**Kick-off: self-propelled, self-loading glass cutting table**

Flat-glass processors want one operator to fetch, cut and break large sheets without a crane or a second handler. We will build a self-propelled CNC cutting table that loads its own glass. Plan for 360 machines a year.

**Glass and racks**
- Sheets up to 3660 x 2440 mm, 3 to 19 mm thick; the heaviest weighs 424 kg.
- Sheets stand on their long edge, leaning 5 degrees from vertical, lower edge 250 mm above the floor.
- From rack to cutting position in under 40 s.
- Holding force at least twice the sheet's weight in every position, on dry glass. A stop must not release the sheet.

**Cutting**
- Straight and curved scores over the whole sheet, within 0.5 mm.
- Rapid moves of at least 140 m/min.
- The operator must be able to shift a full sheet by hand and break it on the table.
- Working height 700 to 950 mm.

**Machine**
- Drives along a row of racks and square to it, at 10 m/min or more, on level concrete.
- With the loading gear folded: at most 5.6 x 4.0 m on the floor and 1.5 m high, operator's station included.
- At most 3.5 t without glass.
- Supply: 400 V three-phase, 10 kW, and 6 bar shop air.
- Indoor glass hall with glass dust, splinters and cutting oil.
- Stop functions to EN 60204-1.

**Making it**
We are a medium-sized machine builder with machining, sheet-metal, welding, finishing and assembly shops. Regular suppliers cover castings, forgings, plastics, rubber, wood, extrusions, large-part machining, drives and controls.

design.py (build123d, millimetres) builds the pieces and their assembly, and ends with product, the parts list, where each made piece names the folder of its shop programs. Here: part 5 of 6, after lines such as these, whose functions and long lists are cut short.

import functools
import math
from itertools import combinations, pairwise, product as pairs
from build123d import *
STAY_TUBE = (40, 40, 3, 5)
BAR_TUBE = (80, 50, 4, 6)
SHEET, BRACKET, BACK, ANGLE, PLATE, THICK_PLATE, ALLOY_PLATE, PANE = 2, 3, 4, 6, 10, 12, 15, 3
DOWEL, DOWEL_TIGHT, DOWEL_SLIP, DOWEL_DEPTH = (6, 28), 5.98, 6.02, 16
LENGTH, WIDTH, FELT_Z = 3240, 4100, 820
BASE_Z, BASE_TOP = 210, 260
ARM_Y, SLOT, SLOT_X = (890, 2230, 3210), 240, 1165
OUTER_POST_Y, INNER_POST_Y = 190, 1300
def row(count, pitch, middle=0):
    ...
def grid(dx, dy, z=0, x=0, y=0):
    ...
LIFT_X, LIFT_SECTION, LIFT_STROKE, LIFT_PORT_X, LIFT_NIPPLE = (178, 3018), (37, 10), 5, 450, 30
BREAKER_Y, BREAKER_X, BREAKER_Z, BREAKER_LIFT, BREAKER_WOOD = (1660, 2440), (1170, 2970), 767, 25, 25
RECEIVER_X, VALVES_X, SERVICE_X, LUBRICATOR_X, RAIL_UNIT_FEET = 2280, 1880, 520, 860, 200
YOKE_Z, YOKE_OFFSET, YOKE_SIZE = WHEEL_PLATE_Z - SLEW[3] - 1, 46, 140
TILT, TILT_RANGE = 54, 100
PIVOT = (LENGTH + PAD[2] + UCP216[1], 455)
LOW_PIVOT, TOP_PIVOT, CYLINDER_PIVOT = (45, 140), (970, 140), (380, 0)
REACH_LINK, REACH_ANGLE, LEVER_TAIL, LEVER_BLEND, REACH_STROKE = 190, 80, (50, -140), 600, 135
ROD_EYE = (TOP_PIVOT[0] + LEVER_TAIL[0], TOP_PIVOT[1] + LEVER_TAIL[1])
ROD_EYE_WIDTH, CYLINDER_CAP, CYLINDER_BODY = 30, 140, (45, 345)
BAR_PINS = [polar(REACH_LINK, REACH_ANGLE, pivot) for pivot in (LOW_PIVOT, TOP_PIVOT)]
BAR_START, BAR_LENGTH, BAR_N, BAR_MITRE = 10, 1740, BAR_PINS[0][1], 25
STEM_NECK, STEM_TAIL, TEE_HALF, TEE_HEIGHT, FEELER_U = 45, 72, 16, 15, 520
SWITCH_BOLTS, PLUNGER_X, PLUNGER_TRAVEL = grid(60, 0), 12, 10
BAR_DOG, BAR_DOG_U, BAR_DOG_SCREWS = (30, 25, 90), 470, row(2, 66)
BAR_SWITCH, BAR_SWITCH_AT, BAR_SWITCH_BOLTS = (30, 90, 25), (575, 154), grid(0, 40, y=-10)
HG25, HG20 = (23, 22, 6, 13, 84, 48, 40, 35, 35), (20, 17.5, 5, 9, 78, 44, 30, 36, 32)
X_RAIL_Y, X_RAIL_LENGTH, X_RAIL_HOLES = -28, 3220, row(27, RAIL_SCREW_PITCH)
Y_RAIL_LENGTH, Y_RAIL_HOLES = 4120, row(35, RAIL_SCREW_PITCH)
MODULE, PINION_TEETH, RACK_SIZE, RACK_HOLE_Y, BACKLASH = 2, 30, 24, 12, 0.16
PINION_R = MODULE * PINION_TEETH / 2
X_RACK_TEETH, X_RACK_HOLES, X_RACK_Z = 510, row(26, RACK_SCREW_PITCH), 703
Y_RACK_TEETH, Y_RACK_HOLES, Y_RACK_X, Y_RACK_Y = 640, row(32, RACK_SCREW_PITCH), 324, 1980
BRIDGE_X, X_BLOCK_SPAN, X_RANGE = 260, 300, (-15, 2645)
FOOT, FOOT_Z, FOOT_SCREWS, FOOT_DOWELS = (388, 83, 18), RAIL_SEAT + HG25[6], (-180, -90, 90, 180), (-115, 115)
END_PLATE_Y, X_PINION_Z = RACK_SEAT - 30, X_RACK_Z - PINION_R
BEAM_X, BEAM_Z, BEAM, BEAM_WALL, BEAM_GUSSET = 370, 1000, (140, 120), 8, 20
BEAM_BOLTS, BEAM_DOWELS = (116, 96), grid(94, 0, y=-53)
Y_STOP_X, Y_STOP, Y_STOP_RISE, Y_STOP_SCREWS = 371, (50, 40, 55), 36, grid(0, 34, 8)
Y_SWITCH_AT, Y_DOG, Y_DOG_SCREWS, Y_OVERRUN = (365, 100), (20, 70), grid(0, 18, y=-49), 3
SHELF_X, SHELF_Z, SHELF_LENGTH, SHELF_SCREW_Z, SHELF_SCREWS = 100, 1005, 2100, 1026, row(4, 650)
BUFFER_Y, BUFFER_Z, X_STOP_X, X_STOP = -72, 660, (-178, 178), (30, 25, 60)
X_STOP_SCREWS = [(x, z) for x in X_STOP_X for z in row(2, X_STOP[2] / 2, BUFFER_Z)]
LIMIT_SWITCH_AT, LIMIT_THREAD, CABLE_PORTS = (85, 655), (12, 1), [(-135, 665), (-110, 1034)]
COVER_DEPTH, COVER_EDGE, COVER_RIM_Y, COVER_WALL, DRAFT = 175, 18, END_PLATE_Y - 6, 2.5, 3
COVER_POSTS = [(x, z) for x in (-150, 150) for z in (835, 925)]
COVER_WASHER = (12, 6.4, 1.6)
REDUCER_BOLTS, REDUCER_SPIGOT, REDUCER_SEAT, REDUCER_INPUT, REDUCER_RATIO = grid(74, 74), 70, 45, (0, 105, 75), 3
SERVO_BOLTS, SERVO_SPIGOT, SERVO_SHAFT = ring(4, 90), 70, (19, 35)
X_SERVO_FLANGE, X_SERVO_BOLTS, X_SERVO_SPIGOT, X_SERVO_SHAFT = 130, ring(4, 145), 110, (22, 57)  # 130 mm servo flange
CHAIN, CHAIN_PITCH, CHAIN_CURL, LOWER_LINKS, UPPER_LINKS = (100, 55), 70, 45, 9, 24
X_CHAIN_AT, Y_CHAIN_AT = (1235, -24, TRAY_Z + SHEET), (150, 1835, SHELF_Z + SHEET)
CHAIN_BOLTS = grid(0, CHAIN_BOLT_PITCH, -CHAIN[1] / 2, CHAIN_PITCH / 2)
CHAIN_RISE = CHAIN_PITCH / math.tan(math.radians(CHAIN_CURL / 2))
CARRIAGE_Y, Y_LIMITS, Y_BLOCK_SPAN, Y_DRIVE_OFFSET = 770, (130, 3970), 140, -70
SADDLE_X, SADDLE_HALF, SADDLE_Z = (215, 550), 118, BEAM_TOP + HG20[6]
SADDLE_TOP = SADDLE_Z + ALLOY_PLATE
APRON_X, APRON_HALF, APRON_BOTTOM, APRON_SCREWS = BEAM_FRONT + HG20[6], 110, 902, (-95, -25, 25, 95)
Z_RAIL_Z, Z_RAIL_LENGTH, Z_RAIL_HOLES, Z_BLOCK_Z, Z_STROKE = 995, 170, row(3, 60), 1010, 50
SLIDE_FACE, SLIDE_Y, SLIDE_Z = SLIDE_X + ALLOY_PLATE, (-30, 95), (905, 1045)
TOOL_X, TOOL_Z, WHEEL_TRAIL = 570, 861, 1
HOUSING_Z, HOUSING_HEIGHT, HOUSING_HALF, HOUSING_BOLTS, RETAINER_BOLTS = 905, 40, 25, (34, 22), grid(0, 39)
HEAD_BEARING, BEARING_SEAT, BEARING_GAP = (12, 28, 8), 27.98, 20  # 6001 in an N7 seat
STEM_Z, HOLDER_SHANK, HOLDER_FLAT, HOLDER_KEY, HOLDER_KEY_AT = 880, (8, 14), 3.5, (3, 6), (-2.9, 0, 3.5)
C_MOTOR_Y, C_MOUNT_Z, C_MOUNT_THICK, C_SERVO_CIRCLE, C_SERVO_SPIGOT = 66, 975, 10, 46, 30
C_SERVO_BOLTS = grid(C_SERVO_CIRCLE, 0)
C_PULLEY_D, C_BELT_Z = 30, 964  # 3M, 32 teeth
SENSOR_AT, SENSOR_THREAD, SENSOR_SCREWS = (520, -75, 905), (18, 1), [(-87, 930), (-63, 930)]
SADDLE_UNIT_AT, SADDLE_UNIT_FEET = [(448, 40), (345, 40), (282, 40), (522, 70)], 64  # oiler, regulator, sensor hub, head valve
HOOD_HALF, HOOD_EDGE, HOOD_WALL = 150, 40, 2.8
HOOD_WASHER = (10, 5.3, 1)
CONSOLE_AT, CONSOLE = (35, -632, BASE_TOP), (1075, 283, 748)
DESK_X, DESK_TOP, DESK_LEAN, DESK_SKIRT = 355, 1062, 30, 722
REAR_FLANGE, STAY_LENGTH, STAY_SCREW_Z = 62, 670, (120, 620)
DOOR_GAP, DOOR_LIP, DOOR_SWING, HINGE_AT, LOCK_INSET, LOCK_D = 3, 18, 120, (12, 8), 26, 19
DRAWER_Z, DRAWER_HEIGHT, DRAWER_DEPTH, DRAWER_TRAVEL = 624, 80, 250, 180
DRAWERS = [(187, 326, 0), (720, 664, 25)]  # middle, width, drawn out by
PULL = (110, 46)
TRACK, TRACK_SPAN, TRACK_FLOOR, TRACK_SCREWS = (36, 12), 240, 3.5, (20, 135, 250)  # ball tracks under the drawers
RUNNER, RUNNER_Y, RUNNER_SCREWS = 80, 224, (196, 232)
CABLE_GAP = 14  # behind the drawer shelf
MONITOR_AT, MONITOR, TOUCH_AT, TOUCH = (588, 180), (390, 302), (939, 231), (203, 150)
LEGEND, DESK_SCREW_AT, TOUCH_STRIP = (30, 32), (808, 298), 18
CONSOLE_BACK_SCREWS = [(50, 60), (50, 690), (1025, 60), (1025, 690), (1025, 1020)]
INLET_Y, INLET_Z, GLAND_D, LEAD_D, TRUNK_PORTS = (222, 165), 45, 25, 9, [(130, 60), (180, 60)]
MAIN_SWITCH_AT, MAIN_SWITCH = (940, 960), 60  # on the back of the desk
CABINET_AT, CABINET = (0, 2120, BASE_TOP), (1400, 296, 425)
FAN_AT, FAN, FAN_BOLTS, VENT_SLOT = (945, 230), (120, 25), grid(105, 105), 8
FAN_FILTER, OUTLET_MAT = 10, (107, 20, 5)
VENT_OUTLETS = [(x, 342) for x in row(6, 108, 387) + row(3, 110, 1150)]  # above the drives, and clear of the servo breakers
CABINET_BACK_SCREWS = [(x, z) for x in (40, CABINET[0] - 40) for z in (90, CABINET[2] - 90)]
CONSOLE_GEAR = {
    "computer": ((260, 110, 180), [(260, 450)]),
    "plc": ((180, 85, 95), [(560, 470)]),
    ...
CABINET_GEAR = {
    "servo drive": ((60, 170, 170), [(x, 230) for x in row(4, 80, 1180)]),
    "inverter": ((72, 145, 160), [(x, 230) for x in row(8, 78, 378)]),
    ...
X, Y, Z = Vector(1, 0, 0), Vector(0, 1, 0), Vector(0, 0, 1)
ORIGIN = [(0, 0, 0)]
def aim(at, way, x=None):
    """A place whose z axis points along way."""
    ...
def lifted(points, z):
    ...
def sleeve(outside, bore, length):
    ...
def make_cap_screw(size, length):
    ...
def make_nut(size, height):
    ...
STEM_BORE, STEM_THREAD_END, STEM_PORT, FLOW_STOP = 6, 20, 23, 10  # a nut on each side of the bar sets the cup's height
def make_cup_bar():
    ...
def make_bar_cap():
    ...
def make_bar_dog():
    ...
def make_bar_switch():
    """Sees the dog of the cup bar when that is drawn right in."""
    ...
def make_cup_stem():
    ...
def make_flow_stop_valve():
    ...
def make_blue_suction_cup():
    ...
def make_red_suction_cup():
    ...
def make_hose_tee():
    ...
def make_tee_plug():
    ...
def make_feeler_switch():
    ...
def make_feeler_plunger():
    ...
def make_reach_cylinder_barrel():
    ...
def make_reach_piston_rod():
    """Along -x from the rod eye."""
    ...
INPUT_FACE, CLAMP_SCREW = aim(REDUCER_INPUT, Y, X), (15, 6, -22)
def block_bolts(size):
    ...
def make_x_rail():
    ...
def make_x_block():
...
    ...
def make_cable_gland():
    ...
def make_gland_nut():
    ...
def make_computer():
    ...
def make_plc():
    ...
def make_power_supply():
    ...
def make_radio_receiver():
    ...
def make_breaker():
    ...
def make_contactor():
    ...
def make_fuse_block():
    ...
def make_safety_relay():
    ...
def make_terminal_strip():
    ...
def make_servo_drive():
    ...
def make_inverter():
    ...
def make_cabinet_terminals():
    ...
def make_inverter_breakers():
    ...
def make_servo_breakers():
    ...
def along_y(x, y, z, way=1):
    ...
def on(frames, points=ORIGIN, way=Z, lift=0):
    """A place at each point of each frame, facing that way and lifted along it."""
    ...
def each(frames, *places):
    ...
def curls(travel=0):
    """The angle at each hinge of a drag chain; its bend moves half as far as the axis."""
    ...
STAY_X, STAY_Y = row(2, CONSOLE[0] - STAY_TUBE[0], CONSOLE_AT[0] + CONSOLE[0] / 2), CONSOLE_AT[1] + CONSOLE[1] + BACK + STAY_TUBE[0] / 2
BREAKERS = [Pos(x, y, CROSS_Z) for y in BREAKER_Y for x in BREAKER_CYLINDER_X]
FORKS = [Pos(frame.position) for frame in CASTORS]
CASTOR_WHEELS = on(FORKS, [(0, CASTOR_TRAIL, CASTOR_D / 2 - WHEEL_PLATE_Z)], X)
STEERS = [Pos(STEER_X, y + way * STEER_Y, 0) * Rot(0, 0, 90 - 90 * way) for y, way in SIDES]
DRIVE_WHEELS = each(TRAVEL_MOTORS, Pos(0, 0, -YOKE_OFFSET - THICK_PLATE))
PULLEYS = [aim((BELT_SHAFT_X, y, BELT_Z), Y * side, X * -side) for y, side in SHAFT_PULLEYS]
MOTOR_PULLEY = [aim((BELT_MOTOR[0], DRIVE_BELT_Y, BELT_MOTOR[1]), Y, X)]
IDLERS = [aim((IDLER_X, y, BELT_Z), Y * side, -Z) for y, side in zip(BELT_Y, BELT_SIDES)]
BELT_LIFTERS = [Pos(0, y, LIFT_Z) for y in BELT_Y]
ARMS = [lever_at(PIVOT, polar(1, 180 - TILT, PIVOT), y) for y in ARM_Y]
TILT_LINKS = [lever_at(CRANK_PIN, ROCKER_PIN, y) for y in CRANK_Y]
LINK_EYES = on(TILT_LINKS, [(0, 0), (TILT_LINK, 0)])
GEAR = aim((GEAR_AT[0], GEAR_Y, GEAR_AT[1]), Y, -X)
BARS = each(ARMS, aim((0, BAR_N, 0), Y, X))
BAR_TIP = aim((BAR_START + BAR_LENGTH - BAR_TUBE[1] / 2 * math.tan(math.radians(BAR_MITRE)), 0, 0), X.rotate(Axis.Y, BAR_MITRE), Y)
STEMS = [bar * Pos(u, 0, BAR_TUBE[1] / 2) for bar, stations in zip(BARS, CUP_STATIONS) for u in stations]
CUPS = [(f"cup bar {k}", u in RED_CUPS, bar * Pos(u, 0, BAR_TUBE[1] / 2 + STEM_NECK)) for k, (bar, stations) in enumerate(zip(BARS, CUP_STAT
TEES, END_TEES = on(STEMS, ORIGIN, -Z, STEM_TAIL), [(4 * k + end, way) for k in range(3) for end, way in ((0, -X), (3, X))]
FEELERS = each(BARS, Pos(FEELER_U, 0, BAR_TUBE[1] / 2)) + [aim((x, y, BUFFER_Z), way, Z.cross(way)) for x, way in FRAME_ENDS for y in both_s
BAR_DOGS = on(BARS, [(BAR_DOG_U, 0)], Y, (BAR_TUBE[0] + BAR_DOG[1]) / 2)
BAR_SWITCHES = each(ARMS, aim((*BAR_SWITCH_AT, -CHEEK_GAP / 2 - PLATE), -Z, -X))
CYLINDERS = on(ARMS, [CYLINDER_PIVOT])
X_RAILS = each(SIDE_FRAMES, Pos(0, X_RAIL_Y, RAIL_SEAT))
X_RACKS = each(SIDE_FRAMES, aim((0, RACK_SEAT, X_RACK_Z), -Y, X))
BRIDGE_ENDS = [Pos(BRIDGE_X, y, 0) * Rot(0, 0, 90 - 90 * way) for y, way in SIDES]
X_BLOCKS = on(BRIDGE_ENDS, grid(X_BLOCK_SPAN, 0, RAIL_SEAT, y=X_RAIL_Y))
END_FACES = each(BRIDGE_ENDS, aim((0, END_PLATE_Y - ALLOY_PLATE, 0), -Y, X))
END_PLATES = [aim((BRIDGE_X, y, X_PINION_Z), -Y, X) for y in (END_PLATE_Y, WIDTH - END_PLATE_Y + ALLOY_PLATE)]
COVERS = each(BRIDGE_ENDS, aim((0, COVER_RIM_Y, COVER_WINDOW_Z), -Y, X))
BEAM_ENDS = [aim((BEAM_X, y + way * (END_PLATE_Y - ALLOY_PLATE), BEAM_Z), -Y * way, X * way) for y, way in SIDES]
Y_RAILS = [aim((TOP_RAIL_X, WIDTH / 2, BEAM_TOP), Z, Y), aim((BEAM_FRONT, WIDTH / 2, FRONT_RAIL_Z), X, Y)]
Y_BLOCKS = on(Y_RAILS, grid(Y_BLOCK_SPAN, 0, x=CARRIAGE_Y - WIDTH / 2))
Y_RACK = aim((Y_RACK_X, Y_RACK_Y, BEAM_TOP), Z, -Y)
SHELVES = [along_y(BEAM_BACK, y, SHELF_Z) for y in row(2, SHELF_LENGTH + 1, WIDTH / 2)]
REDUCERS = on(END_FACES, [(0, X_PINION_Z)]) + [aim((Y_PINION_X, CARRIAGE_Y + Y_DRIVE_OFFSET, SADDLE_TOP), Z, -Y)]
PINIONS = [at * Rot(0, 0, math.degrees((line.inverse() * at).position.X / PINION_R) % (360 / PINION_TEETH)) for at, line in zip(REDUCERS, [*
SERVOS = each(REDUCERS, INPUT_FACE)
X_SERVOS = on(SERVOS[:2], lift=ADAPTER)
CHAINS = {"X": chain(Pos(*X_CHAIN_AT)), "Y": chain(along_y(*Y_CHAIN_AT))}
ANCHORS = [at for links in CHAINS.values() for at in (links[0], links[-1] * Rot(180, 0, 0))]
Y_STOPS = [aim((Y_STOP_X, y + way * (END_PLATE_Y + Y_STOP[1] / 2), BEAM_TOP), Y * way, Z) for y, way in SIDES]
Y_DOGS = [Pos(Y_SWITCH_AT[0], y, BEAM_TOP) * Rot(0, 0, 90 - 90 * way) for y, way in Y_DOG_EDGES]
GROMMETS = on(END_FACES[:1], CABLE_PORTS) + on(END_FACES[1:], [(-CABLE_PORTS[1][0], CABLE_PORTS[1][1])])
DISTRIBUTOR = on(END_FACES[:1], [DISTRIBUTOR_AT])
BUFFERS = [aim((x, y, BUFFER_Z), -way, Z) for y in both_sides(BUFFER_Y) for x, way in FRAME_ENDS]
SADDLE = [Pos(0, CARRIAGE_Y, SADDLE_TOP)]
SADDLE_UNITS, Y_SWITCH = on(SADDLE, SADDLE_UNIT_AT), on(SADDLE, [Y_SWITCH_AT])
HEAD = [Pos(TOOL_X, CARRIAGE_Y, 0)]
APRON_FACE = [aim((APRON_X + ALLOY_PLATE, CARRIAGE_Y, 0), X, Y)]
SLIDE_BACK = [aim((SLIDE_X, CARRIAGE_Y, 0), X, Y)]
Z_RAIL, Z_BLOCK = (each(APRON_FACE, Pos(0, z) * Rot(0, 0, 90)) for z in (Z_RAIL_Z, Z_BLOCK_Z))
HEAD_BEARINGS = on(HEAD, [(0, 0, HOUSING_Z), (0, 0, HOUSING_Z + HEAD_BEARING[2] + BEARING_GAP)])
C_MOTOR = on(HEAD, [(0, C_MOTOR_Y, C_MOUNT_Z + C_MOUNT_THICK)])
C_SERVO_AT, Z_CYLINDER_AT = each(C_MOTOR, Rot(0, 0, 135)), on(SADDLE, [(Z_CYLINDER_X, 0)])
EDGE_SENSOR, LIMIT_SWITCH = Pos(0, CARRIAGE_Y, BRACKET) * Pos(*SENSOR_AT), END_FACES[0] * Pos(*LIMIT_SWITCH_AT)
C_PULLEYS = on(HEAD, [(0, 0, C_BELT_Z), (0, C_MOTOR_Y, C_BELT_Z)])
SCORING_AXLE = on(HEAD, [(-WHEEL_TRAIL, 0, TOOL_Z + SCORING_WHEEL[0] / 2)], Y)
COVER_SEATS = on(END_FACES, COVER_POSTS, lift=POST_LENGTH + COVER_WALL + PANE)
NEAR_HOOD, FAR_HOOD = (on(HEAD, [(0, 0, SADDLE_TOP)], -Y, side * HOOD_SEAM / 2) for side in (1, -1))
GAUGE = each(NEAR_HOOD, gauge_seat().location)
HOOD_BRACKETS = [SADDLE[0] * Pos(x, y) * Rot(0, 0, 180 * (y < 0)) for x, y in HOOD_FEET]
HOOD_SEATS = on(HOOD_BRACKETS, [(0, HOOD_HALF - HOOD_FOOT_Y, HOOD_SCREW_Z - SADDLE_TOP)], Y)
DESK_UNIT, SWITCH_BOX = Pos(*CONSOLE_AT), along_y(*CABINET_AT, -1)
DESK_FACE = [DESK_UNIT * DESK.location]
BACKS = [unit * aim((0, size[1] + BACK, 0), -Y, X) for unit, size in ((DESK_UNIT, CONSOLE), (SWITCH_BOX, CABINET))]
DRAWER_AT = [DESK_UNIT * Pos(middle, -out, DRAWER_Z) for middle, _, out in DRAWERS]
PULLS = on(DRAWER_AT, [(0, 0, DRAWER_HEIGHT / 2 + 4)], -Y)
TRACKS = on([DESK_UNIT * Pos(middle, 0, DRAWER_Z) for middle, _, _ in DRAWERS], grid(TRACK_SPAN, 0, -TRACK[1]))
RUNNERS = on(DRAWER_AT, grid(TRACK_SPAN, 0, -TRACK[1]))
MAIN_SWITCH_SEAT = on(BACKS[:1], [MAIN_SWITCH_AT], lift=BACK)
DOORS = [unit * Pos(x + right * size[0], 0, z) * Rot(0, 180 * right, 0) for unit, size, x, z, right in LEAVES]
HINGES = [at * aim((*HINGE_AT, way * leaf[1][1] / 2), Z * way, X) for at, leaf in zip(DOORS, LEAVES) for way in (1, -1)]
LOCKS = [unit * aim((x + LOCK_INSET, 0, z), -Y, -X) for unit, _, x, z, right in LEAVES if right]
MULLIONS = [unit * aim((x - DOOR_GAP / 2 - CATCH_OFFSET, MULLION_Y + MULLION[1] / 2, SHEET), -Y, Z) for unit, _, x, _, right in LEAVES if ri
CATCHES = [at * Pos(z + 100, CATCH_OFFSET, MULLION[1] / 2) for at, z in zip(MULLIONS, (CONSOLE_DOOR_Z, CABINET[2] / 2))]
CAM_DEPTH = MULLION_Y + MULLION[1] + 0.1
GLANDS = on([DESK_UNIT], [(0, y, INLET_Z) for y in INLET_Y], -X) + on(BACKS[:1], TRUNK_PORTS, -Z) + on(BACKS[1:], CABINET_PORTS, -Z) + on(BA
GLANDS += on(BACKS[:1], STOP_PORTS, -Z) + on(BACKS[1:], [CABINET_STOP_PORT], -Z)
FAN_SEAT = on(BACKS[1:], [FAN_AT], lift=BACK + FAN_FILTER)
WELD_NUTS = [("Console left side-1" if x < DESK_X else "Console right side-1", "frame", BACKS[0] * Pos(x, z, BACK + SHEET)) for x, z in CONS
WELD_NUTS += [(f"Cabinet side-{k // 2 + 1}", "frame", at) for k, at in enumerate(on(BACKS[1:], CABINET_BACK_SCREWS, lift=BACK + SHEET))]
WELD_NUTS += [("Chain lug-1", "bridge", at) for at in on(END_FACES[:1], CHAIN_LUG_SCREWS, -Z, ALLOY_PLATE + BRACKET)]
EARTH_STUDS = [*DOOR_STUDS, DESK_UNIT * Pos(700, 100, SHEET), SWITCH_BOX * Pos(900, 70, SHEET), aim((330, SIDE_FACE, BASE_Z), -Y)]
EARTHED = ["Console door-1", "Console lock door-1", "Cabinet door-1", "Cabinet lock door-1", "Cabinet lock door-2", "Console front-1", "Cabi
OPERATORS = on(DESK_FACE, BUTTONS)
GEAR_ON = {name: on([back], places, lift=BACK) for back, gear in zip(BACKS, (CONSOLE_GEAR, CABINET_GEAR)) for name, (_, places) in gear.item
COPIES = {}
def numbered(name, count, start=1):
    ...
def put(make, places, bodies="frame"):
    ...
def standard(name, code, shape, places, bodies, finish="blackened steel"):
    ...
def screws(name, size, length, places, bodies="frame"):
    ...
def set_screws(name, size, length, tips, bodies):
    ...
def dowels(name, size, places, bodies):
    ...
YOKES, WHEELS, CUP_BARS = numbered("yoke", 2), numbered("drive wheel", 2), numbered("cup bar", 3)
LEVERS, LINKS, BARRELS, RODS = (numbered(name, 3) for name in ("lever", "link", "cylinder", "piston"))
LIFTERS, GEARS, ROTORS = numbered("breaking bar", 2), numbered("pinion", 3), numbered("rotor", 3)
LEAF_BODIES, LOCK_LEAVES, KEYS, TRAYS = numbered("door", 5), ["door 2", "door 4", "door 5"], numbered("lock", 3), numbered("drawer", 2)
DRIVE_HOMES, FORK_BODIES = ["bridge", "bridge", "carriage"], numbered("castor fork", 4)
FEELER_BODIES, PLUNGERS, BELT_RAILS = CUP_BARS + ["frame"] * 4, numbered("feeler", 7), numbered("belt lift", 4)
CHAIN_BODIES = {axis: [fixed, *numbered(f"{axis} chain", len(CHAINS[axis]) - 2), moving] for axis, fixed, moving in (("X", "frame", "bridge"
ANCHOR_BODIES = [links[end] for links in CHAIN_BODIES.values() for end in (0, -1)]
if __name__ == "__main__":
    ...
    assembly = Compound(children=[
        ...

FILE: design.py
        *put(make_reach_cylinder_barrel, on(CYLINDERS, ORIGIN, X, CYLINDER_BODY[0] + 48), BARRELS),  # Reach cylinder barrel
        *put(make_reach_piston_rod, on(ARMS, [ROD_EYE]), RODS),  # Reach piston rod
        *put(make_cup_bar, on(BARS, [(BAR_START, 0)]), CUP_BARS),  # Cup bar
        *put(make_bar_cap, each(BARS, BAR_TIP), CUP_BARS),  # Bar cap
        *put(make_cup_stem, STEMS, CUP_BARS),  # Cup stem
        *standard("Stem setting nut", "ISO4035 M20", make_nut(20, 10), STEMS, CUP_BARS, "zinc steel"),  # Stem setting nut
        *standard("Stem nut", "ISO4035 M20", make_nut(20, 10), on(STEMS, ORIGIN, -Z, BAR_TUBE[1]), CUP_BARS, "zinc steel"),  # Stem nut
        *put(make_flow_stop_valve, on(TEES, lift=-FLOW_STOP), CUP_BARS),  # Flow stop valve
        *put(make_hose_tee, TEES, CUP_BARS),  # Hose tee
        *put(make_tee_plug, [at for k, way in END_TEES for at in on([TEES[k]], [(0, 0, TEE_HEIGHT)], way, TEE_HALF)], CUP_BARS),  # Tee plug
        *put(make_blue_suction_cup, [at for _, red, at in CUPS if not red], [bar for bar, red, _ in CUPS if not red]),  # Blue suction cup
        *put(make_red_suction_cup, [at for _, red, at in CUPS if red], [bar for bar, red, _ in CUPS if red]),  # Red suction cup
        *put(make_feeler_switch, FEELERS, FEELER_BODIES),  # Feeler switch
        *put(make_feeler_plunger, FEELERS, PLUNGERS),  # Feeler plunger
        *screws("Feeler screw", 4, 10, on(FEELERS, SWITCH_BOLTS, lift=4), FEELER_BODIES),  # Feeler screw
        *put(make_bar_dog, on(BAR_DOGS, [(-BAR_DOG[2] / 2, 0)]), CUP_BARS),  # Bar dog
        *screws("Bar dog screw", 5, 30, on(BAR_DOGS, [(u, 0, BAR_DOG[1] / 2) for u in BAR_DOG_SCREWS]), CUP_BARS),  # Bar dog screw
        *put(make_bar_switch, BAR_SWITCHES, "arms"),  # Bar switch
        *screws("Bar switch screw", 5, 35, on(BAR_SWITCHES, BAR_SWITCH_BOLTS, lift=BAR_SWITCH[2]), "arms"),  # Bar switch screw

        *put(make_x_rail, X_RAILS),  # X rail
        *screws("X rail screw", 6, 25, on(X_RAILS, [(x, 0, HG25[3]) for x in X_RAIL_HOLES])),  # X rail screw
        *put(make_x_rack, X_RACKS),  # X rack
        *screws("X rack screw", 6, 30, on(X_RACKS, [(x, RACK_HOLE_Y, RACK_SIZE - 7) for x in X_RACK_HOLES])),  # X rack screw
        *put(make_buffer, BUFFERS),  # Buffer
        *put(make_x_block, X_BLOCKS, "bridge"),  # X block
        *put(make_bridge_foot, on(BRIDGE_ENDS, [(0, END_PLATE_Y, FOOT_Z)]), "bridge"),  # Bridge foot
        *screws("X block screw", 6, 25, on(X_BLOCKS, block_bolts(HG25), lift=FOOT[2]), "bridge"),  # X block screw

        *put(make_end_plate, END_PLATES, "bridge"),  # End plate
        *screws("Foot screw", 8, 30, on(END_FACES, [(x, FOOT_MIDDLE) for x in FOOT_SCREWS]), "bridge"),  # Foot screw
        *dowels("Foot dowel", DOWEL, on(END_FACES, [(x, FOOT_MIDDLE) for x in FOOT_DOWELS], lift=-DOWEL[1]), "bridge"),  # Foot dowel
        *put(make_x_stop_block, each(END_FACES, *[aim((x, BUFFER_Z - X_STOP[2] / 2, -ALLOY_PLATE - X_STOP[1] / 2), Z, Y) for x in X_STOP_X]), "bridge"),  # X stop block
        *screws("X stop screw", 10, 35, on(END_FACES, X_STOP_SCREWS), "bridge"),  # X stop screw
        *put(make_x_limit_switch, [LIMIT_SWITCH], "bridge"),  # X limit switch
        *put(make_bridge_beam, [along_y(BEAM_X, END_PLATE_Y, BEAM_Z)], "bridge"),  # Bridge beam
        *screws("Beam screw", 8, 30, on(BEAM_ENDS, grid(*BEAM_BOLTS)), "bridge"),  # Beam screw
        *dowels("Beam dowel", DOWEL, on(BEAM_ENDS, BEAM_DOWELS, lift=-DOWEL[1]), "bridge"),  # Beam dowel
        *put(make_y_rail, Y_RAILS, "bridge"),  # Y rail
        *screws("Y rail screw", 5, 16, on(Y_RAILS, [(x, 0, HG20[3]) for x in Y_RAIL_HOLES]), "bridge"),  # Y rail screw
        *put(make_y_rack, [Y_RACK], "bridge"),  # Y rack
        *screws("Y rack screw", 6, 25, on([Y_RACK], [(x, RACK_HOLE_Y, RACK_SIZE - 7) for x in Y_RACK_HOLES]), "bridge"),  # Y rack screw
        *put(make_y_stop_block, Y_STOPS, "bridge"),  # Y stop block
        *screws("Y stop screw", 8, 65, on(Y_STOPS, Y_STOP_SCREWS, X, Y_STOP[2]), "bridge"),  # Y stop screw
        *put(make_y_buffer, on(Y_STOPS, [(Y_STOP_RISE, 0, Y_STOP[1] / 2)]), "bridge"),  # Y buffer
        *put(make_y_switch_dog, Y_DOGS, "bridge"),  # Y switch dog
        *screws("Y dog screw", 5, 12, on(Y_DOGS, Y_DOG_SCREWS, lift=BACK), "bridge"),  # Y dog screw
        *put(make_cable_grommet, GROMMETS, "bridge"),  # Cable grommet
        *put(make_oil_distributor, DISTRIBUTOR, "bridge"),  # Oil distributor
        *put(make_chain_shelf, SHELVES, "bridge"),  # Chain shelf
        *screws("Shelf screw", 5, 10, on(SHELVES, [(x, SHEET, SHELF_SCREW_Z - SHELF_Z) for x in SHELF_SCREWS], Y), "bridge"),  # Shelf screw
        *put(make_reducer, REDUCERS, DRIVE_HOMES),  # Reducer
        *put(make_reducer_output, PINIONS, GEARS),  # Reducer output
        *put(make_x_clamp_hub, SERVOS[:2], ROTORS[:2]),  # X clamp hub
        *put(make_reducer_clamp_hub, SERVOS[2:], ROTORS[2:]),  # Reducer clamp hub
        *screws("Reducer screw", 6, 20, on(REDUCERS, REDUCER_BOLTS, lift=10), DRIVE_HOMES),  # Reducer screw
        *put(make_pinion, PINIONS, GEARS),  # Pinion
        *set_screws("Pinion set screw", 6, 10, on(PINIONS, [(10, 0, -13)], X), GEARS),  # Pinion set screw
        *put(make_motor_adapter, SERVOS[:2], "bridge"),  # Motor adapter
        *put(make_x_servo, X_SERVOS, "bridge"),  # X servo
        *put(make_x_servo_rotor, X_SERVOS, ROTORS[:2]),  # X servo rotor
        *screws("X servo screw", 8, 30, on(X_SERVOS, X_SERVO_BOLTS, lift=X_SERVO_FLANGE // 8), "bridge"),  # X servo screw
        *put(make_y_servo, SERVOS[2:], "carriage"),  # Y servo
        *put(make_y_servo_rotor, SERVOS[2:], ROTORS[2:]),  # Y servo rotor
        *screws("Clamp screw", 5, 16, on(SERVOS, [CLAMP_SCREW], Y), ROTORS),  # Clamp screw
        *screws("Servo screw", 5, 20, on(SERVOS, SERVO_BOLTS, lift=10), DRIVE_HOMES),  # Servo screw
        *put(make_chain_lug, [Pos(BRIDGE_X + CHAIN_LUG_X, END_PLATE_Y + BRACKET, CHAIN_LUG_Z)], "bridge"),  # Chain lug
        *screws("Chain lug screw", 5, 25, on(END_FACES[:1], CHAIN_LUG_SCREWS), "bridge"),  # Chain lug screw
        *put(make_chain_anchor, ANCHORS, ANCHOR_BODIES),  # Chain anchor
        *put(make_chain_link, CHAINS["X"][1:-1] + CHAINS["Y"][1:-1], CHAIN_BODIES["X"][1:-1] + CHAIN_BODIES["Y"][1:-1]),  # Chain link
        *screws("Chain screw", 5, 8, [at for anchor, sheet in zip(ANCHORS, (SHEET, BRACKET) * 2) for at in on([anchor], CHAIN_BOLTS, -Z, sheet)], ANCHOR_BODIES),  # Chain screw
        *put(make_cover_post, on(END_FACES, COVER_POSTS), "bridge"),  # Cover post
        *screws("Cover post screw", 6, 25, on(END_FACES, COVER_POSTS, -Z, ALLOY_PLATE), "bridge"),  # Cover post screw
        *put(make_end_cover, COVERS, "bridge"),  # End cover
        *put(make_cover_window, on(COVERS, lift=COVER_DEPTH), "bridge"),  # Cover window
        *standard("Cover washer", "ISO7089 M6", sleeve(*COVER_WASHER), COVER_SEATS, "bridge"),  # Cover washer
        *screws("Cover screw", 6, 16, on(COVER_SEATS, lift=COVER_WASHER[2]), "bridge"),  # Cover screw

        *put(make_y_block, Y_BLOCKS, "carriage"),  # Y block
        *put(make_saddle, on(HEAD, lift=SADDLE_Z), "carriage"),  # Saddle
        *put(make_apron, on(APRON_FACE, [(0, SADDLE_Z, -ALLOY_PLATE)]), "carriage"),  # Apron
        *screws("Y block screw", 5, 20, on(Y_BLOCKS, block_bolts(HG20), lift=ALLOY_PLATE), "carriage"),  # Y block screw
        *screws("Apron screw", 6, 25, on(SADDLE, [(APRON_X + ALLOY_PLATE / 2, y) for y in APRON_SCREWS]), "carriage"),  # Apron screw
        *put(make_tow_bracket, on(SADDLE, [(SADDLE_X[0], Y_CHAIN_END)]), "carriage"),  # Tow bracket
        *put(make_hood_bracket, HOOD_BRACKETS, "carriage"),  # Hood bracket
        *put(make_sensor_bracket, [Pos(APRON_X + ALLOY_PLATE, CARRIAGE_Y + SENSOR_AT[1], SENSOR_AT[2])], "carriage"),  # Sensor bracket
        *screws("Bracket screw", 5, 16, on(SADDLE, TOW_SCREWS, lift=BRACKET) + on(SADDLE, HOOD_FEET, lift=ANGLE) + on(APRON_FACE, SENSOR_SCREWS, lift=BRACKET), "carriage"),  # Bracket screw
        *put(make_edge_sensor, [EDGE_SENSOR], "carriage"),  # Edge sensor
        *put(make_y_limit_switch, Y_SWITCH, "carriage"),  # Y limit switch
        *put(make_oiler, SADDLE_UNITS[:1], "carriage"),  # Oiler
        *put(make_pressure_regulator, SADDLE_UNITS[1:2], "carriage"),  # Pressure regulator
        *put(make_sensor_hub, SADDLE_UNITS[2:3], "carriage"),  # Sensor hub
        *put(make_head_valve, SADDLE_UNITS[3:], "carriage"),  # Head valve
        *screws("Saddle unit screw", 5, 12, on(SADDLE_UNITS, grid(0, SADDLE_UNIT_FEET, 4)), "carriage"),  # Saddle unit screw
        *put(make_z_rail, Z_RAIL, "carriage"),  # Z rail
        *screws("Z rail screw", 5, 20, on(Z_RAIL, [(x, 0, HG20[3]) for x in Z_RAIL_HOLES]), "carriage"),  # Z rail screw
        *put(make_z_cylinder, Z_CYLINDER_AT, "carriage"),  # Z cylinder
        *put(make_z_piston_rod, Z_CYLINDER_AT, "head"),  # Z piston rod
        *put(make_z_rod_extension, on(Z_CYLINDER_AT, lift=SLIDE_Z[1] - SADDLE_TOP), "head"),  # Z rod extension
        *put(make_z_block, Z_BLOCK, "head"),  # Z block
        *put(make_head_slide, on(SLIDE_BACK, [(0, Z_BLOCK_Z)]), "head"),  # Head slide
        *screws("Z block screw", 5, 20, on(Z_BLOCK, block_bolts(HG20), lift=ALLOY_PLATE), "head"),  # Z block screw
        *put(make_spindle_housing, on(HEAD, lift=HOUSING_Z), "head"),  # Spindle housing
        *put(make_c_motor_mount, on(C_MOTOR, lift=-C_MOUNT_THICK), "head"),  # C motor mount
        *screws("Head screw", 5, 25, on(SLIDE_BACK, HOUSING_SCREWS + C_MOUNT_SCREWS, -Z), "head"),  # Head screw
        *put(make_head_bearing_outer, HEAD_BEARINGS, "head"),  # Head bearing outer
        *put(make_head_bearing_inner, HEAD_BEARINGS, "stem"),  # Head bearing inner
        *put(make_bearing_spacer, on(HEAD_BEARINGS[:1], lift=HEAD_BEARING[2]), "stem"),  # Bearing spacer
        *put(make_bearing_retainer, on(HEAD, lift=HOUSING_Z - BRACKET), "head"),  # Bearing retainer
        *screws("Retainer screw", 4, 10, on(HEAD, lifted(RETAINER_BOLTS, HOUSING_Z - BRACKET), -Z), "head"),  # Retainer screw
        *put(make_tool_stem, on(HEAD, lift=STEM_Z), "stem"),  # Tool stem
        *dowels("Holder pin", HOLDER_KEY, on(on(HEAD, lift=STEM_Z), [HOLDER_KEY_AT], -X), "stem"),  # Holder pin
        *put(make_stem_pulley, C_PULLEYS[:1], "stem"),  # Stem pulley
        *standard("Tool stem nut", "ISO4032 M10", make_nut(10, 8.4), on(C_PULLEYS[:1], lift=7), "stem"),  # Tool stem nut
        *put(make_wheel_holder, on(HEAD, lift=STEM_Z), "stem"),  # Wheel holder
        *put(make_scoring_wheel, SCORING_AXLE, "scoring wheel"),  # Scoring wheel
        *put(make_c_servo, C_SERVO_AT, "head"),  # C servo
        *put(make_c_servo_rotor, C_MOTOR, "c rotor"),  # C servo rotor
        *screws("C servo screw", 4, 20, on(C_MOTOR, C_SERVO_BOLTS, lift=5), "head"),  # C servo screw
        *standard("C servo nut", "ISO4032 M4", make_nut(4, 3.2), on(C_MOTOR, C_SERVO_BOLTS, -Z, C_MOUNT_THICK), "head"),  # C servo nut
        *put(make_c_motor_pulley, C_PULLEYS[1:], "c rotor"),  # C motor pulley
        *set_screws("Head set screw", 4, 5, on(HEAD, [(HOLDER_FLAT, 0, STEM_Z + HOLDER_SHANK[1] / 2), (6, 0, C_BELT_Z), (4, C_MOTOR_Y, C_BELT_Z)], X), ["stem", "stem", "c rotor"]),  # Head set screw
        *put(make_c_belt, each(C_PULLEYS[:1], Rot(0, 0, 90)), "head"),  # C belt
        *put(make_near_hood, NEAR_HOOD, "carriage"),  # Near hood
        *put(make_far_hood, FAR_HOOD, "carriage"),  # Far hood
        *put(make_near_visor, NEAR_HOOD, "carriage"),  # Near visor
        *put(make_far_visor, FAR_HOOD, "carriage"),  # Far visor
        *put(make_pressure_gauge, GAUGE, "carriage"),  # Pressure gauge
        *put(make_gauge_nut, on(GAUGE, ORIGIN, -Z, HOOD_WALL), "carriage"),  # Gauge nut
        *standard("Hood washer", "ISO7089 M5", sleeve(*HOOD_WASHER), HOOD_SEATS, "carriage"),  # Hood washer
        *screws("Hood screw", 5, 10, on(HOOD_SEATS, lift=HOOD_WASHER[2]), "carriage"),  # Hood screw

        *put(make_console_front, [DESK_UNIT]),  # Console front
        *put(make_console_left_side, [DESK_UNIT]),  # Console left side
        *put(make_console_right_side, [DESK_UNIT * Pos(CONSOLE[0], 0, 0)]),  # Console right side
        *put(make_console_ledge, [DESK_UNIT * Pos(0, 0, CONSOLE[2] - SHEET)]),  # Console ledge
        *put(make_desk_cheek, [DESK_UNIT * aim((DESK_X, 0, CONSOLE[2]), X, Y)]),  # Desk cheek
        *put(make_desk_panel, [DESK_UNIT]),  # Desk panel
        *put(make_drawer_shelf, [DESK_UNIT * Pos(0, 0, DRAWER_Z - TRACK[1])]),  # Drawer shelf
        *put(make_console_mullion, MULLIONS[:1]),  # Console mullion
        *put(make_console_back, BACKS[:1]),  # Console back
        *put(make_weld_nut, [at for _, _, at in WELD_NUTS], [body for _, body, _ in WELD_NUTS]),  # Weld nut
        *put(make_earth_stud, EARTH_STUDS, LEAF_BODIES + ["frame"] * 3),  # Earth stud
        *screws("Stay screw", 5, 16, [aim((x, STAY_Y - STAY_TUBE[0] / 2 + STAY_TUBE[2], BASE_TOP + z), Y) for x in STAY_X for z in STAY_SCREW_Z]),  # Stay screw
        *put(make_small_drawer, DRAWER_AT[:1], TRAYS[0]),  # Small drawer
        *put(make_keyboard_drawer, DRAWER_AT[1:], TRAYS[1]),  # Keyboard drawer
        *put(make_drawer_side, [at * aim((x, 0, 0), X, Y) for at, (_, wide, _) in zip(DRAWER_AT, DRAWERS) for x in (-wide / 2, wide / 2 - SHEET)], TRAYS),  # Drawer side
        *put(make_drawer_pull, PULLS, TRAYS),  # Drawer pull
        *screws("Pull screw", 4, 6, on(PULLS, grid(PULL[0] - 14, 0), -Z, SHEET), TRAYS),  # Pull screw
        *put(make_drawer_track, TRACKS),  # Drawer track
        *screws("Track screw", 4, 6, on(TRACKS, [(0, y) for y in TRACK_SCREWS], -Z, BRACKET)),  # Track screw
        *put(make_drawer_carriage, RUNNERS, TRAYS),  # Drawer carriage
        *screws("Guide screw", 4, 8, on(RUNNERS, [(0, y, TRACK[1] + SHEET) for y in RUNNER_SCREWS]), TRAYS),  # Guide screw
        *put(make_monitor, on(DESK_FACE, [MONITOR_AT])),  # Monitor
        *put(make_monitor_screen, on(DESK_FACE, [MONITOR_AT])),  # Monitor screen
        *put(make_touch_panel, on(DESK_FACE, [TOUCH_AT])),  # Touch panel
        *put(make_touch_screen, on(DESK_FACE, [TOUCH_AT])),  # Touch screen
        *screws("Screen screw", 4, 8, on(DESK_FACE, screen_bolts(MONITOR, MONITOR_AT) + screen_bolts(TOUCH, TOUCH_AT), -Z, SHEET)),  # Screen screw
        *put(make_speed_knob, OPERATORS[:1]),  # Speed knob
        *put(make_selector_switch, OPERATORS[1:3]),  # Selector switch
        *put(make_stop_button, OPERATORS[3:4]),  # Stop button
        *put(make_signal_lamp, OPERATORS[4:5]),  # Signal lamp
        *put(make_start_button, OPERATORS[6:]),  # Start button
        *put(make_usb_socket, OPERATORS[5:6]),  # Usb socket
        *put(make_button_nut, on(OPERATORS, ORIGIN, -Z, SHEET)),  # Button nut
        *standard("Desk screw", "ISO4762 M4x8", make_cap_screw(4, 8), on(DESK_FACE, [DESK_SCREW_AT]), "frame", "zinc steel"),  # Desk screw
        *standard("Desk nut", "ISO4032 M4", make_nut(4, 3.2), on(DESK_FACE, [DESK_SCREW_AT], -Z, SHEET), "frame", "zinc steel"),  # Desk nut
        *put(make_cabinet_shell, [SWITCH_BOX]),  # Cabinet shell
        *put(make_cabinet_side, [SWITCH_BOX, SWITCH_BOX * Pos(CABINET[0], 0, CABINET[2]) * Rot(0, 180, 0)]),  # Cabinet side
        *put(make_cabinet_mullion, MULLIONS[1:]),  # Cabinet mullion
        *put(make_cabinet_back, BACKS[1:]),  # Cabinet back
        *screws("Cabinet screw", 6, 12, on(BACKS[1:], CABINET_EARS, lift=BACK)),  # Cabinet screw
        *screws("Back panel screw", 5, 10, on(BACKS[:1], CONSOLE_BACK_SCREWS, -Z) + on(BACKS[1:], CABINET_BACK_SCREWS, -Z)),  # Back panel screw
        *put(make_console_door, DOORS[:1], LEAF_BODIES[0]),  # Console door
        *put(make_console_lock_door, DOORS[1:2], LEAF_BODIES[1]),  # Console lock door
        *put(make_cabinet_door, DOORS[2:3], LEAF_BODIES[2]),  # Cabinet door
        *put(make_cabinet_lock_door, DOORS[3:], LEAF_BODIES[3:]),  # Cabinet lock door
        *put(make_hinge_block, HINGES),  # Hinge block
        *put(make_hinge_pin, HINGES),  # Hinge pin
        *put(make_hinge_barrel, HINGES, LEAF_BODIES),  # Hinge barrel
        *put(make_door_magnet, CATCHES),  # Door magnet
        *put(make_lock_body, LOCKS[:1], LOCK_LEAVES[:1]),  # Lock body
        *put(make_long_lock_body, LOCKS[1:], LOCK_LEAVES[1:]),  # Long lock body
        *put(make_lock_nut, on(LOCKS, ORIGIN, -Z, SHEET), LOCK_LEAVES),  # Lock nut
        *put(make_lock_plug, LOCKS, KEYS),  # Lock plug
        *put(make_lock_cam, on(LOCKS, lift=-CAM_DEPTH), KEYS),  # Lock cam
        *put(make_cam_washer, on(LOCKS, ORIGIN, -Z, CAM_DEPTH + 3), KEYS),  # Cam washer
        *screws("Cam screw", 4, 10, on(LOCKS, ORIGIN, -Z, CAM_DEPTH + 4), KEYS),  # Cam screw
        *put(make_cable_gland, GLANDS),  # Cable gland
        *put(make_gland_nut, on(GLANDS[:2], ORIGIN, -Z, SHEET) + on(GLANDS[2:], ORIGIN, -Z, BACK)),  # Gland nut
        *put(make_computer, GEAR_ON["computer"]),  # Computer
        *put(make_plc, GEAR_ON["plc"]),  # Plc
        *put(make_power_supply, GEAR_ON["power supply"]),  # Power supply
        *put(make_radio_receiver, GEAR_ON["radio receiver"]),  # Radio receiver
        *put(make_main_switch_handle, on(BACKS[:1], [MAIN_SWITCH_AT], -Z)),  # Main switch handle
        *put(make_main_switch, MAIN_SWITCH_SEAT),  # Main switch
        *put(make_breaker, GEAR_ON["breaker"]),  # Breaker
        *put(make_contactor, GEAR_ON["contactor"]),  # Contactor
        *put(make_fuse_block, GEAR_ON["fuse block"]),  # Fuse block
        *put(make_outlet_mat, on(BACKS[1:], VENT_OUTLETS, lift=BACK)),  # Outlet mat
        *put(make_fan_filter, on(FAN_SEAT, lift=-FAN_FILTER)),  # Fan filter
        *put(make_cabinet_fan, FAN_SEAT),  # Cabinet fan
        *screws("Fan screw", 4, 40, on(FAN_SEAT, FAN_BOLTS, lift=FAN[1])),  # Fan screw
        *put(make_safety_relay, GEAR_ON["safety relay"]),  # Safety relay
        *put(make_terminal_strip, GEAR_ON["terminal strip"]),  # Terminal strip
        *put(make_servo_drive, GEAR_ON["servo drive"]),  # Servo drive
        *put(make_inverter, GEAR_ON["inverter"]),  # Inverter
        *put(make_cabinet_terminals, GEAR_ON["cabinet terminals"]),  # Cabinet terminals
        *put(make_inverter_breakers, GEAR_ON["inverter breakers"]),  # Inverter breakers
        *put(make_servo_breakers, GEAR_ON["servo breakers"]),  # Servo breakers
        *screws("Console gear screw", 4, 8, on(BACKS[:1], gear_holes(CONSOLE_GEAR), lift=BACK + 4)),  # Console gear screw
        *screws("Cabinet gear screw", 4, 8, on(BACKS[1:], gear_holes(CABINET_GEAR), lift=BACK + 4)),  # Cabinet gear screw
    ])

    # ============================================================ joins
    def named(*items):
        """Copies by name: a piece's name gives all of its copies."""
        return [copy for item in items for copy in ([item] if item in COPIES or item[0] == "@" else [c for c in COPIES if c.rpartition("-")[0] == item])]

    def some(name, *numbers):
        return [f"{name}-{k}" for k in numbers]

    def share(name, k, count):
        """The k-th set of count copies."""
        return some(name, *range((k - 1) * count + 1, k * count + 1))

    def spot(place, point=(0, 0, 0)):
        return [round(v, 3) for v in (place * Pos(point)).position]

    def facing(place, way=Z):
        return [round(v, 6) for v in (place * Pos(way)).position - place.position]

    @functools.cache
    def solid(copy):
        shape = COPIES[copy]["place"] * COPIES[copy]["shape"]
        return shape, shape.bounding_box(optimal=False)

    def touch(a, b):
        (first, one), (second, other) = solid(a), solid(b)
        laps = sorted(min(p, q) - max(u, v) for p, q, u, v in zip(one.max, other.max, one.min, other.min))
        return COPIES[a]["body"] == COPIES[b]["body"] and laps[0] > -0.3 and laps[1] > 1 and laps[2] > 10 and first.distance_to(second) < 0.3

    def seams(kind, items, others=None):
        """A join wherever two of these copies meet, or one of them meets one of the others."""
        candidates = pairs(named(*items), named(*others)) if others else combinations(named(*items), 2)
        return [[a, b, kind] for a, b in candidates if touch(a, b)]

    BASE = ["Base side", "Base cross", "Stringer", "Gear bearer", "Gear pad", "Tray stub", "Conveyor motor plate"]
    STANDS = ["Post", "End post", *named("Wing post"), "Rear tie", "Middle tie", "Front tie", "Bearing pad", *named("Chain tray"), "Tray bracket"]
    TOP = ["Cabinet cross beam", "Main cross beam", "Outer cross beam", "Wide cross beam", "Narrow cross beam", "Side beam", "Buffer plate", "Switch dog", "Rack seat", "Middle rack seat", "Rail seat"]
    TOP += ["Edge beam", "Wing beam", "Outer end beam", "Wide end beam", "Narrow end beam", "Joist", "Idler joist"]
    BOARDS = ["Near head board", "Far head board", "Near deck board", "Wide deck board", "Narrow deck board", "Far deck board"]
    CHAMBERS = ["Air chamber", "Chamber extension", "Middle chamber", "Middle extension"]
    CLAMP_HUBS = named("X clamp hub", "Reducer clamp hub")
    FELTS = ["Wing felt", "Head felt", "Centre felt", "Outer felt", "Wide felt", "Narrow felt"]
    RIMS = ["Side rim", "Wing rim", "Outer rim", "Wide rim", "Narrow rim"]
    CASING = ["Console front", "Console left side", "Console right side", "Drawer shelf", "Console ledge", "Desk panel", "Console mullion"]
    # Screws, shock absorbers and plain nuts in the metal of wheels, drives, arms, breaking bars and bridge have thread lock, and cups and tees thread sealant; not drawn
    joins = [
        *seams("weld", [*BASE, *STANDS, *TOP, "Castor plate", "Steering plate", "Steering rib", "Bearing bracket", "Outrigger pad", "Idler sleeve"]),  # MAG fillets
        *seams("weld", ["Outrigger"], ["Outrigger flange", "Tube cap", "Console stay"]),
        *seams("weld", ["Yoke top", "Steering hub", "Yoke leg", "Yoke bearing leg", "Yoke web"]),
        *seams("weld", [*CHAMBERS, "Chamber end", "Middle chamber end", "Duct spigot"]),
        *seams("weld", CHAMBERS, TOP[:5]),
        *seams("weld", ["Hub", "Crank plate", "Rocker plate", "Arm cheek", "Arm web", "Pivot sleeve", "Cup bar", "Bar cap"]),
        *seams("weld", CASING),  # TIG, ground flush
        *seams("weld", ["Desk cheek"], ["Console ledge", "Desk panel"]),
        *[[nut, host, "weld"] for nut, (host, _, _) in zip(named("Weld nut"), WELD_NUTS)],
        *[[stud, host, "weld"] for stud, host in zip(named("Earth stud"), EARTHED)],
        *[[grommet, f"End plate-{k}", "snap"] for grommet, k in zip(named("Cable grommet"), (1, 1, 2))],
        *[[f"Pulley pin-{k}", copy, "press"] for k in range(1, 6) for copy in (f"Conveyor pulley-{k}", "Conveyor shaft-1")],  # spring pins, drawn as fitted
        *seams("weld", ["Cabinet shell", "Cabinet side", "Cabinet mullion"]),
        *seams("weld", ["Drawer side"], ["Small drawer", "Keyboard drawer"]),
        *seams("weld", ["Hinge block"], ["Console front", "Cabinet shell"]),
        *seams("press", ["Hinge pin"], ["Hinge block"]),  # grooves
        *seams("press", ["Foot dowel", "Beam dowel"], ["Bridge foot", "Bridge beam"]),
        ["Holder pin-1", "Tool stem-1", "press"],
        *seams("weld", ["Hinge barrel"], ["Console door", "Console lock door", "Cabinet door", "Cabinet lock door"]),
        *seams("press", ["Pivot bush"], ["Pivot sleeve", "Tilt link"]),  # wrapped bushes are oversize, and drawn as fitted
        *seams("press", ["Link pin", "Cylinder pin", "Crank pin"], named("Reach lever", "Reach link", "Arm cheek", "Crank plate", "Rocker plate")[1::2]),
        *seams("press", ["Hub pin"], ["Hub", "Tilt shaft", "Tilt motor shaft"]),  # spring pins, drawn as fitted
        *[[ring_copy, "Spindle housing-1", "press"] for ring_copy in named("Head bearing outer")],
        *[[plug, f"Hose tee-{k + 1}", "press"] for plug, (k, _) in zip(named("Tee plug"), END_TEES)],  # held by the tee's collet
        *seams("clamp", CLAMP_HUBS, ["X servo rotor", "Y servo rotor"]),
        *seams("glue", [*FELTS, *CHAMBERS, "Belt lifter"], BOARDS),
        *seams("glue", BOARDS),  # sealant, where a butt joint crosses an air chamber
        *seams("glue", RIMS, [*BOARDS, "Edge beam", "Wing beam", "Outer end beam", "Wide end beam", "Narrow end beam"]),
        *seams("glue", ["Breaking strip"], ["Breaking bar", "Breaking felt"]),
        *seams("glue", ["Outlet mat"], ["Cabinet back"]),
        ["Monitor screen-1", "Monitor-1", "glue"],  # both screens come bonded in their units
        ["Touch screen-1", "Touch panel-1", "glue"],
        ["Near visor-1", "Near hood-1", "glue"],
        ["Far visor-1", "Far hood-1", "glue"],
    ]

    # ============================================================ joints
    def joint(name, parent, body, place, limits=None, kind="hinge", way=Z, **more):
        return {"name": name, "type": kind, "on": parent, "moves": body, "at": spot(place), "axis": facing(place, way), **({"range": list(limits)} if limits else {}), **more}

    def loop(first, second, place):
        return {"between": [first, second], "at": spot(place), "axis": facing(place)}

    def reach(stroke):
        return {name: stroke for name in numbered("reach", 3)}

    FOLDED = {**reach(-REACH_STROKE), "tilt": -TILT}

    joints = [
        joint("X", "frame", "bridge", X_BLOCKS[0], X_RANGE, "slide", X, after=FOLDED),
        joint("Y", "bridge", "carriage", Y_BLOCKS[0], [y - CARRIAGE_Y for y in Y_LIMITS], "slide", X),
        joint("Z", "carriage", "head", Z_BLOCK[0], (FELT_Z - TOOL_Z, 0), "slide", X),  # the glass or the felt stops the wheel, with 9 of the stroke in reserve
        joint("C", "head", "stem", HEAD_BEARINGS[0]),
        joint("C motor", "head", "c rotor", C_MOTOR[0]),
        joint("scoring wheel", "stem", "scoring wheel", SCORING_AXLE[0]),
        joint("tilt", "frame", "arms", ARMS[1], (-TILT, TILT_RANGE - TILT)),
        joint("crank", "frame", "cranks", GEAR),
        joint("belts", "frame", "belt shaft", PULLEYS[4]),
        joint("belt motor", "frame", "belt motor", MOTOR_PULLEY[0]),
    ]
    loops = []
    couples = [
        {"follows": "C motor", "drive": "C", "between": ["C motor pulley-1", "Stem pulley-1"], "belt": "C belt-1"},
        {"follows": "belt motor", "drive": "belts", "between": ["Motor pulley-1", "Conveyor pulley-5"], "belt": "Conveyor drive belt-1"},
    ]
    # Tilt: the gearbox's 4300 N m, to which the inverter limits the motor (1.5 times that to start), times the linkage's advantage: 2.5 with
    #   the arms flat, 1.6 at 15 degrees, 1.23 at the least. The load falls faster, from 6200 N m flat, and takes 0.82 of the drive at most.
    #   Rated is the least figure; the brake acts ahead of the 1500:1 gearing.
    drives = [
        {"joint": "X", "by": ["X servo-1", "X servo rotor-1"], "rated": 900, "peak": 2700, "speed": 2670},  # two servos in step give 450 N each; one is named
        {"joint": "Y", "by": ["Y servo-1", "Y servo rotor-1"], "rated": 225, "peak": 675, "speed": 2670},
        {"joint": "Z", "by": ["Z cylinder-1", "Z piston rod-1"], "rated": 150, "peak": 170, "speed": 200},
        {"joint": "C", "by": ["C servo-1", "C servo rotor-1"], "rated": 0.3, "peak": 0.9, "speed": 1800},
        {"joint": "tilt", "by": ["Tilt motor-1", "Tilt motor shaft-1"], "rated": 5300, "peak": 7950, "speed": 4.4, "brake": True},
        {"joint": "belts", "by": ["Conveyor motor-1", "Conveyor motor shaft-1"], "rated": 80, "peak": 120, "speed": 420},
    ]
    for i, k in enumerate((1, 2, 3)):
        axis, rack_copy = (("X", "X rack-1"), ("X", "X rack-2"), ("Y", "Y rack-1"))[i]
        joints += [
            joint(GEARS[i], DRIVE_HOMES[i], GEARS[i], PINIONS[i]),
            joint(ROTORS[i], DRIVE_HOMES[i], ROTORS[i], SERVOS[i]),
            joint(LEVERS[i], "arms", LEVERS[i], ARMS[i] * Pos(*TOP_PIVOT)),
            joint(CUP_BARS[i], LEVERS[i], CUP_BARS[i], ARMS[i] * Pos(*BAR_PINS[1])),
            joint(LINKS[i], "arms", LINKS[i], ARMS[i] * Pos(*LOW_PIVOT)),
            joint(BARRELS[i], "arms", BARRELS[i], CYLINDERS[i]),
            joint(f"reach {k}", BARRELS[i], RODS[i], CYLINDERS[i] * Pos(CYLINDER_BODY[1], 0), (-REACH_STROKE, 0), "slide", X),
        ]
        loops += [loop(RODS[i], LEVERS[i], ARMS[i] * Pos(*ROD_EYE)), loop(LINKS[i], CUP_BARS[i], ARMS[i] * Pos(*BAR_PINS[0]))]
        couples += [
            {"follows": GEARS[i], "drive": axis, "ratio": math.degrees(1 / PINION_R) * (-1 if i else 1), "between": [f"Pinion-{k}", rack_copy]},
            {"follows": ROTORS[i], "drive": GEARS[i], "ratio": REDUCER_RATIO, "between": [CLAMP_HUBS[i], f"Reducer output-{k}"], "unit": True},
        ]
        drives += [{"joint": f"reach {k}", "by": [f"Reach cylinder-{k}", f"Reach piston rod-{k}"], "rated": 6200, "peak": 6800, "speed": 80, "brake": True}]  # pilot check valves lock it
    for i, k in enumerate((1, 2)):
        joints += [
            joint(f"tilt link {k}", "cranks", f"tilt link {k}", TILT_LINKS[i]),
            joint(f"break {k}", "frame", LIFTERS[i], BREAKERS[2 * i], (0, BREAKER_LIFT), "slide"),
            joint(f"steer {k}", "frame", YOKES[i], STEERS[i] * Pos(0, 0, YOKE_Z), (-5, 95), way=Z if i else -Z),
            joint(f"travel {k}", YOKES[i], WHEELS[i], DRIVE_WHEELS[i]),
            joint(TRAYS[i], "frame", TRAYS[i], DRAWER_AT[i], (-DRAWERS[i][2], DRAWER_TRAVEL - DRAWERS[i][2]), "slide", -Y),
        ]
        loops += [loop(f"tilt link {k}", "arms", LINK_EYES[2 * i + 1])]
        drives += [
            {"joint": f"break {k}", "by": [f"Breaking cylinder-{2 * k}", f"Breaking piston rod-{2 * k}"], "rated": 5400, "peak": 5800, "speed": 50},  # its two cylinders give 2700 N each; one is named
            {"joint": f"steer {k}", "by": [f"Steering motor-{k}", f"Steering motor shaft-{k}"], "rated": 90, "peak": 135, "speed": 30, "brake": True},  # the worm locks itself
            {"joint": f"travel {k}", "by": [f"Travel motor-{k}", f"Travel motor shaft-{k}"], "rated": 230, "peak": 345, "speed": 105, "brake": True},
        ]
    for i, k in enumerate((1, 2, 3, 4)):
        joints += [
            joint(f"idler {k}", "frame", f"idler {k}", IDLERS[i]),
            joint(BELT_RAILS[i], "frame", BELT_RAILS[i], BELT_LIFTERS[i] * Pos(sum(LIFT_X) / 2, 0), (0, LIFT_STROKE), "slide"),
            joint(f"castor swivel {k}", "frame", f"castor fork {k}", FORKS[i]),
            joint(f"castor wheel {k}", f"castor fork {k}", f"castor wheel {k}", CASTOR_WHEELS[i]),
        ]
        couples += [{"follows": f"idler {k}", "drive": "belts", "between": [f"Idler pulley-{k}", f"Conveyor pulley-{k}"], "belt": f"Transfer belt-{k}"}]
        drives += [{"joint": BELT_RAILS[i], "by": [f"Belt lifter-{k}", f"Lifter rail-{k}"], "rated": 4000, "peak": 5600, "speed": 10}]  # 1 bar on a hose that bears 20 wide
    for k, (home, plunger, at) in enumerate(zip(FEELER_BODIES, PLUNGERS, FEELERS), 1):  # each is held out by the switch's own spring
        joints += [joint(plunger, home, plunger, at * Pos(PLUNGER_X, 0, 50), (-PLUNGER_TRAVEL, 0), "slide", holds_by=[f"Feeler plunger-{k}", f"Feeler switch-{k}"])]
    for axis, links in CHAIN_BODIES.items():
        hinges = zip(links, links[1:-1], CHAINS[axis][1:], curls())
        joints += [joint(link, before, link, at, (-angle, CHAIN_CURL - angle), way=-Y, limp=True) for before, link, at, angle in hinges]
        loops += [loop(*links[-2:], CHAINS[axis][-1] * Rot(90, 0, 0))]
    LOCK_BODIES = named("Lock body", "Long lock body")
    unlocked = {leaf: {key: 90} for leaf, key in zip(LOCK_LEAVES, KEYS)}
    unlocked |= {plain: {**unlocked[leaf], leaf: DOOR_SWING} for plain, leaf in zip(("door 1", "door 3"), LOCK_LEAVES)}  # trapped until the locking leaf is open
    joints += [joint(leaf, "frame", leaf, at * Pos(*HINGE_AT), (0, DOOR_SWING), way=-Z, after=unlocked[leaf]) for leaf, at in zip(LEAF_BODIES, DOORS)]
    joints += [joint(key, leaf, key, at, (0, 90), holds_by=[f"Lock plug-{k}", LOCK_BODIES[k - 1]]) for k, (key, leaf, at) in enumerate(zip(KEYS, LOCK_LEAVES, LOCKS), 1)]  # by the lock's own detent

    # ============================================================ cables and hoses
    def via(body, place, *points):
        return [(body, (place * Pos(point)).position) for point in points]

    def fixed(*points):
        return via("frame", Location(), *points)

    def into(body, place, point, way=Z, lead=40):
        """The straight end of a route, into a socket that faces that way."""
        return via(body, place, Vector(point) + way * lead, point)

    def cable(d, route, finish="black rubber"):
        """Straight between the points of its route, and bent round each of them."""
        legs = [b - a for (_, a), (_, b) in zip(route, route[1:])]
        through = []
        for (body, at), before, after in zip(route, [legs[0], *legs], [*legs, legs[-1]]):
            lead, ways = min(4 * d, 0.45 * before.length, 0.45 * after.length), (before.normalized(), after.normalized())
            ends = [(at - ways[0] * lead, ways[0]), (at + ways[1] * lead, ways[1])] if before.get_angle(after) > 1 else [(at, ways[0])]
            through += [[body, [round(v, 1) for v in point], [round(v, 3) for v in way]] for point, way in ends]
        return {"d": d, "finish": finish, "through": through}

    def terminal(name, k=0, end=-1, pole=0, out=125):
        """From a terminal in the lower (-1) or upper (1) row of a piece of switchgear, out in front of the panel."""
        _, depth, height = {**CONSOLE_GEAR, **CABINET_GEAR}[name][0]
        x, y = 11 * pole, end * (height / 2 - 7)
        return via("frame", GEAR_ON[name][k], (x, y, depth - 18), (x, y, max(out, depth + 25)))

    def wire(d, start, end):
        return cable(d, start + end[::-1])

    def gland(k, side=0):
        """Out of the enclosure through a gland; two leads lie side by side in a twin insert."""
        return via("frame", GLANDS[k - 1], *[(0, side * LEAD_D / 2, z) for z in (-70, 90 + 6 * k)])

    def behind_drawers(x):
        gap = CONSOLE[1] - CABLE_GAP / 2
        return via("frame", DESK_UNIT, (x, gap, DRAWER_Z + 130), (x, gap, DRAWER_Z - 90), (x, 140, DRAWER_Z - 90))

    def from_desk(point, depth, x):
        """From the back of a unit in the desk."""
        return into("frame", DESK_FACE[0], (*point, -depth), -Z, 25)[::-1] + behind_drawers(x)

    def from_main_switch(x):
        return into("frame", MAIN_SWITCH_SEAT[0], (x, -MAIN_SWITCH / 2, MAIN_SWITCH / 2), -Y)[::-1] + behind_drawers(MAIN_SWITCH_AT[0] + 30 + x)

    def motor_plug(body, place, at, d):
        """Into the terminal box of a finned motor."""
        return into(body, place, Vector(at) + Vector(115, d / 2 + 15, 0), X)

    def servo_plug(body, place, side, length):
        return into(body, place, (-side / 2 - 14, 0, length - 15), -X, 30)

    def lane(k):
        """A place in the loom: four motor leads in its core, and the thin lines round them."""
        (x, y, z), out = [(1, 1, 1), (-1, -1, 1), (-1, 1, -1), (1, -1, -1)][k % 4], LEAD_D / 2 + 8 * (k // 4)
        return Vector(x * out, y * LEAD_D / 2, z * out)

    def in_lane(k, route):
        return [(body, at + lane(k)) for body, at in route]

    def through_chain(axis, offset=0):
        return [point for body, link in zip(CHAIN_BODIES[axis], CHAINS[axis]) for point in via(body, link, (0, offset, 0))]

    def to_tray(k):
        return in_lane(k, fixed((470, 700, FLOOR_RUN), (470, LOOM_Y, FLOOR_RUN), (780, LOOM_Y, FLOOR_RUN), (900, LOOM_Y, TRAY_RUN)))

    def to_bridge(k):
        x, z = BRIDGE_X + CABLE_PORTS[0][0], CABLE_PORTS[0][1]
        rise = via("bridge", Location(), (x - 15, LOOM_Y, TRAY_RUN + CHAIN_RISE), (x - 15, RISER_Y, z - 62), (x, RISER_Y, z + 3), (x, COVER_RUN, z))
        return in_lane(k, through_chain("X", LOOM_Y - X_CHAIN_AT[1]) + rise)

    def to_shelf(k):
        x, z = BRIDGE_X + CABLE_PORTS[1][0], CABLE_PORTS[1][1]
        return to_bridge(k) + in_lane(k, via("bridge", Location(), (x, COVER_RUN, 760), (x, COVER_RUN, z), (x, 0, z)))

    def to_carriage(k):
        x, y = Y_CHAIN_AT[0], CARRIAGE_Y - 70
        return to_shelf(k) + in_lane(k, through_chain("Y") + via("carriage", Location(), (x, y, Y_CHAIN_Z + CHAIN[1] / 2), (x + 40, y, HOOD_RUN)))

    def valve_port(k, tier=0):
        """From the inner face of the valve terminal, past the castor and down to the run along the table."""
        x, z = row(16, 10, VALVES_X)[k], 440 + TIER * tier
        return fixed((x, OUTER_POST_Y + 40, z), (x, 640 - 10 * k, z), (hose_run(k), 640 - 10 * k, FLOOR_RUN + TIER * tier))

    def hose_run(k):
        return 2260 + 10 * k

    def along_table(k, y, tier=0):
        return valve_port(k, tier) + fixed((hose_run(k), y, FLOOR_RUN + TIER * tier))

    def to_arm(i, k, side, tier=0):
        """From a port of the valve terminal to the back of an arm, with a bight under the tilt shaft."""
        y = ARM_Y[i] + side
        return along_table(k, y, tier) + fixed((PIVOT[0], y, FLOOR_RUN)) + via("arms", ARMS[i], (0, -85, side), (85, -85, side))
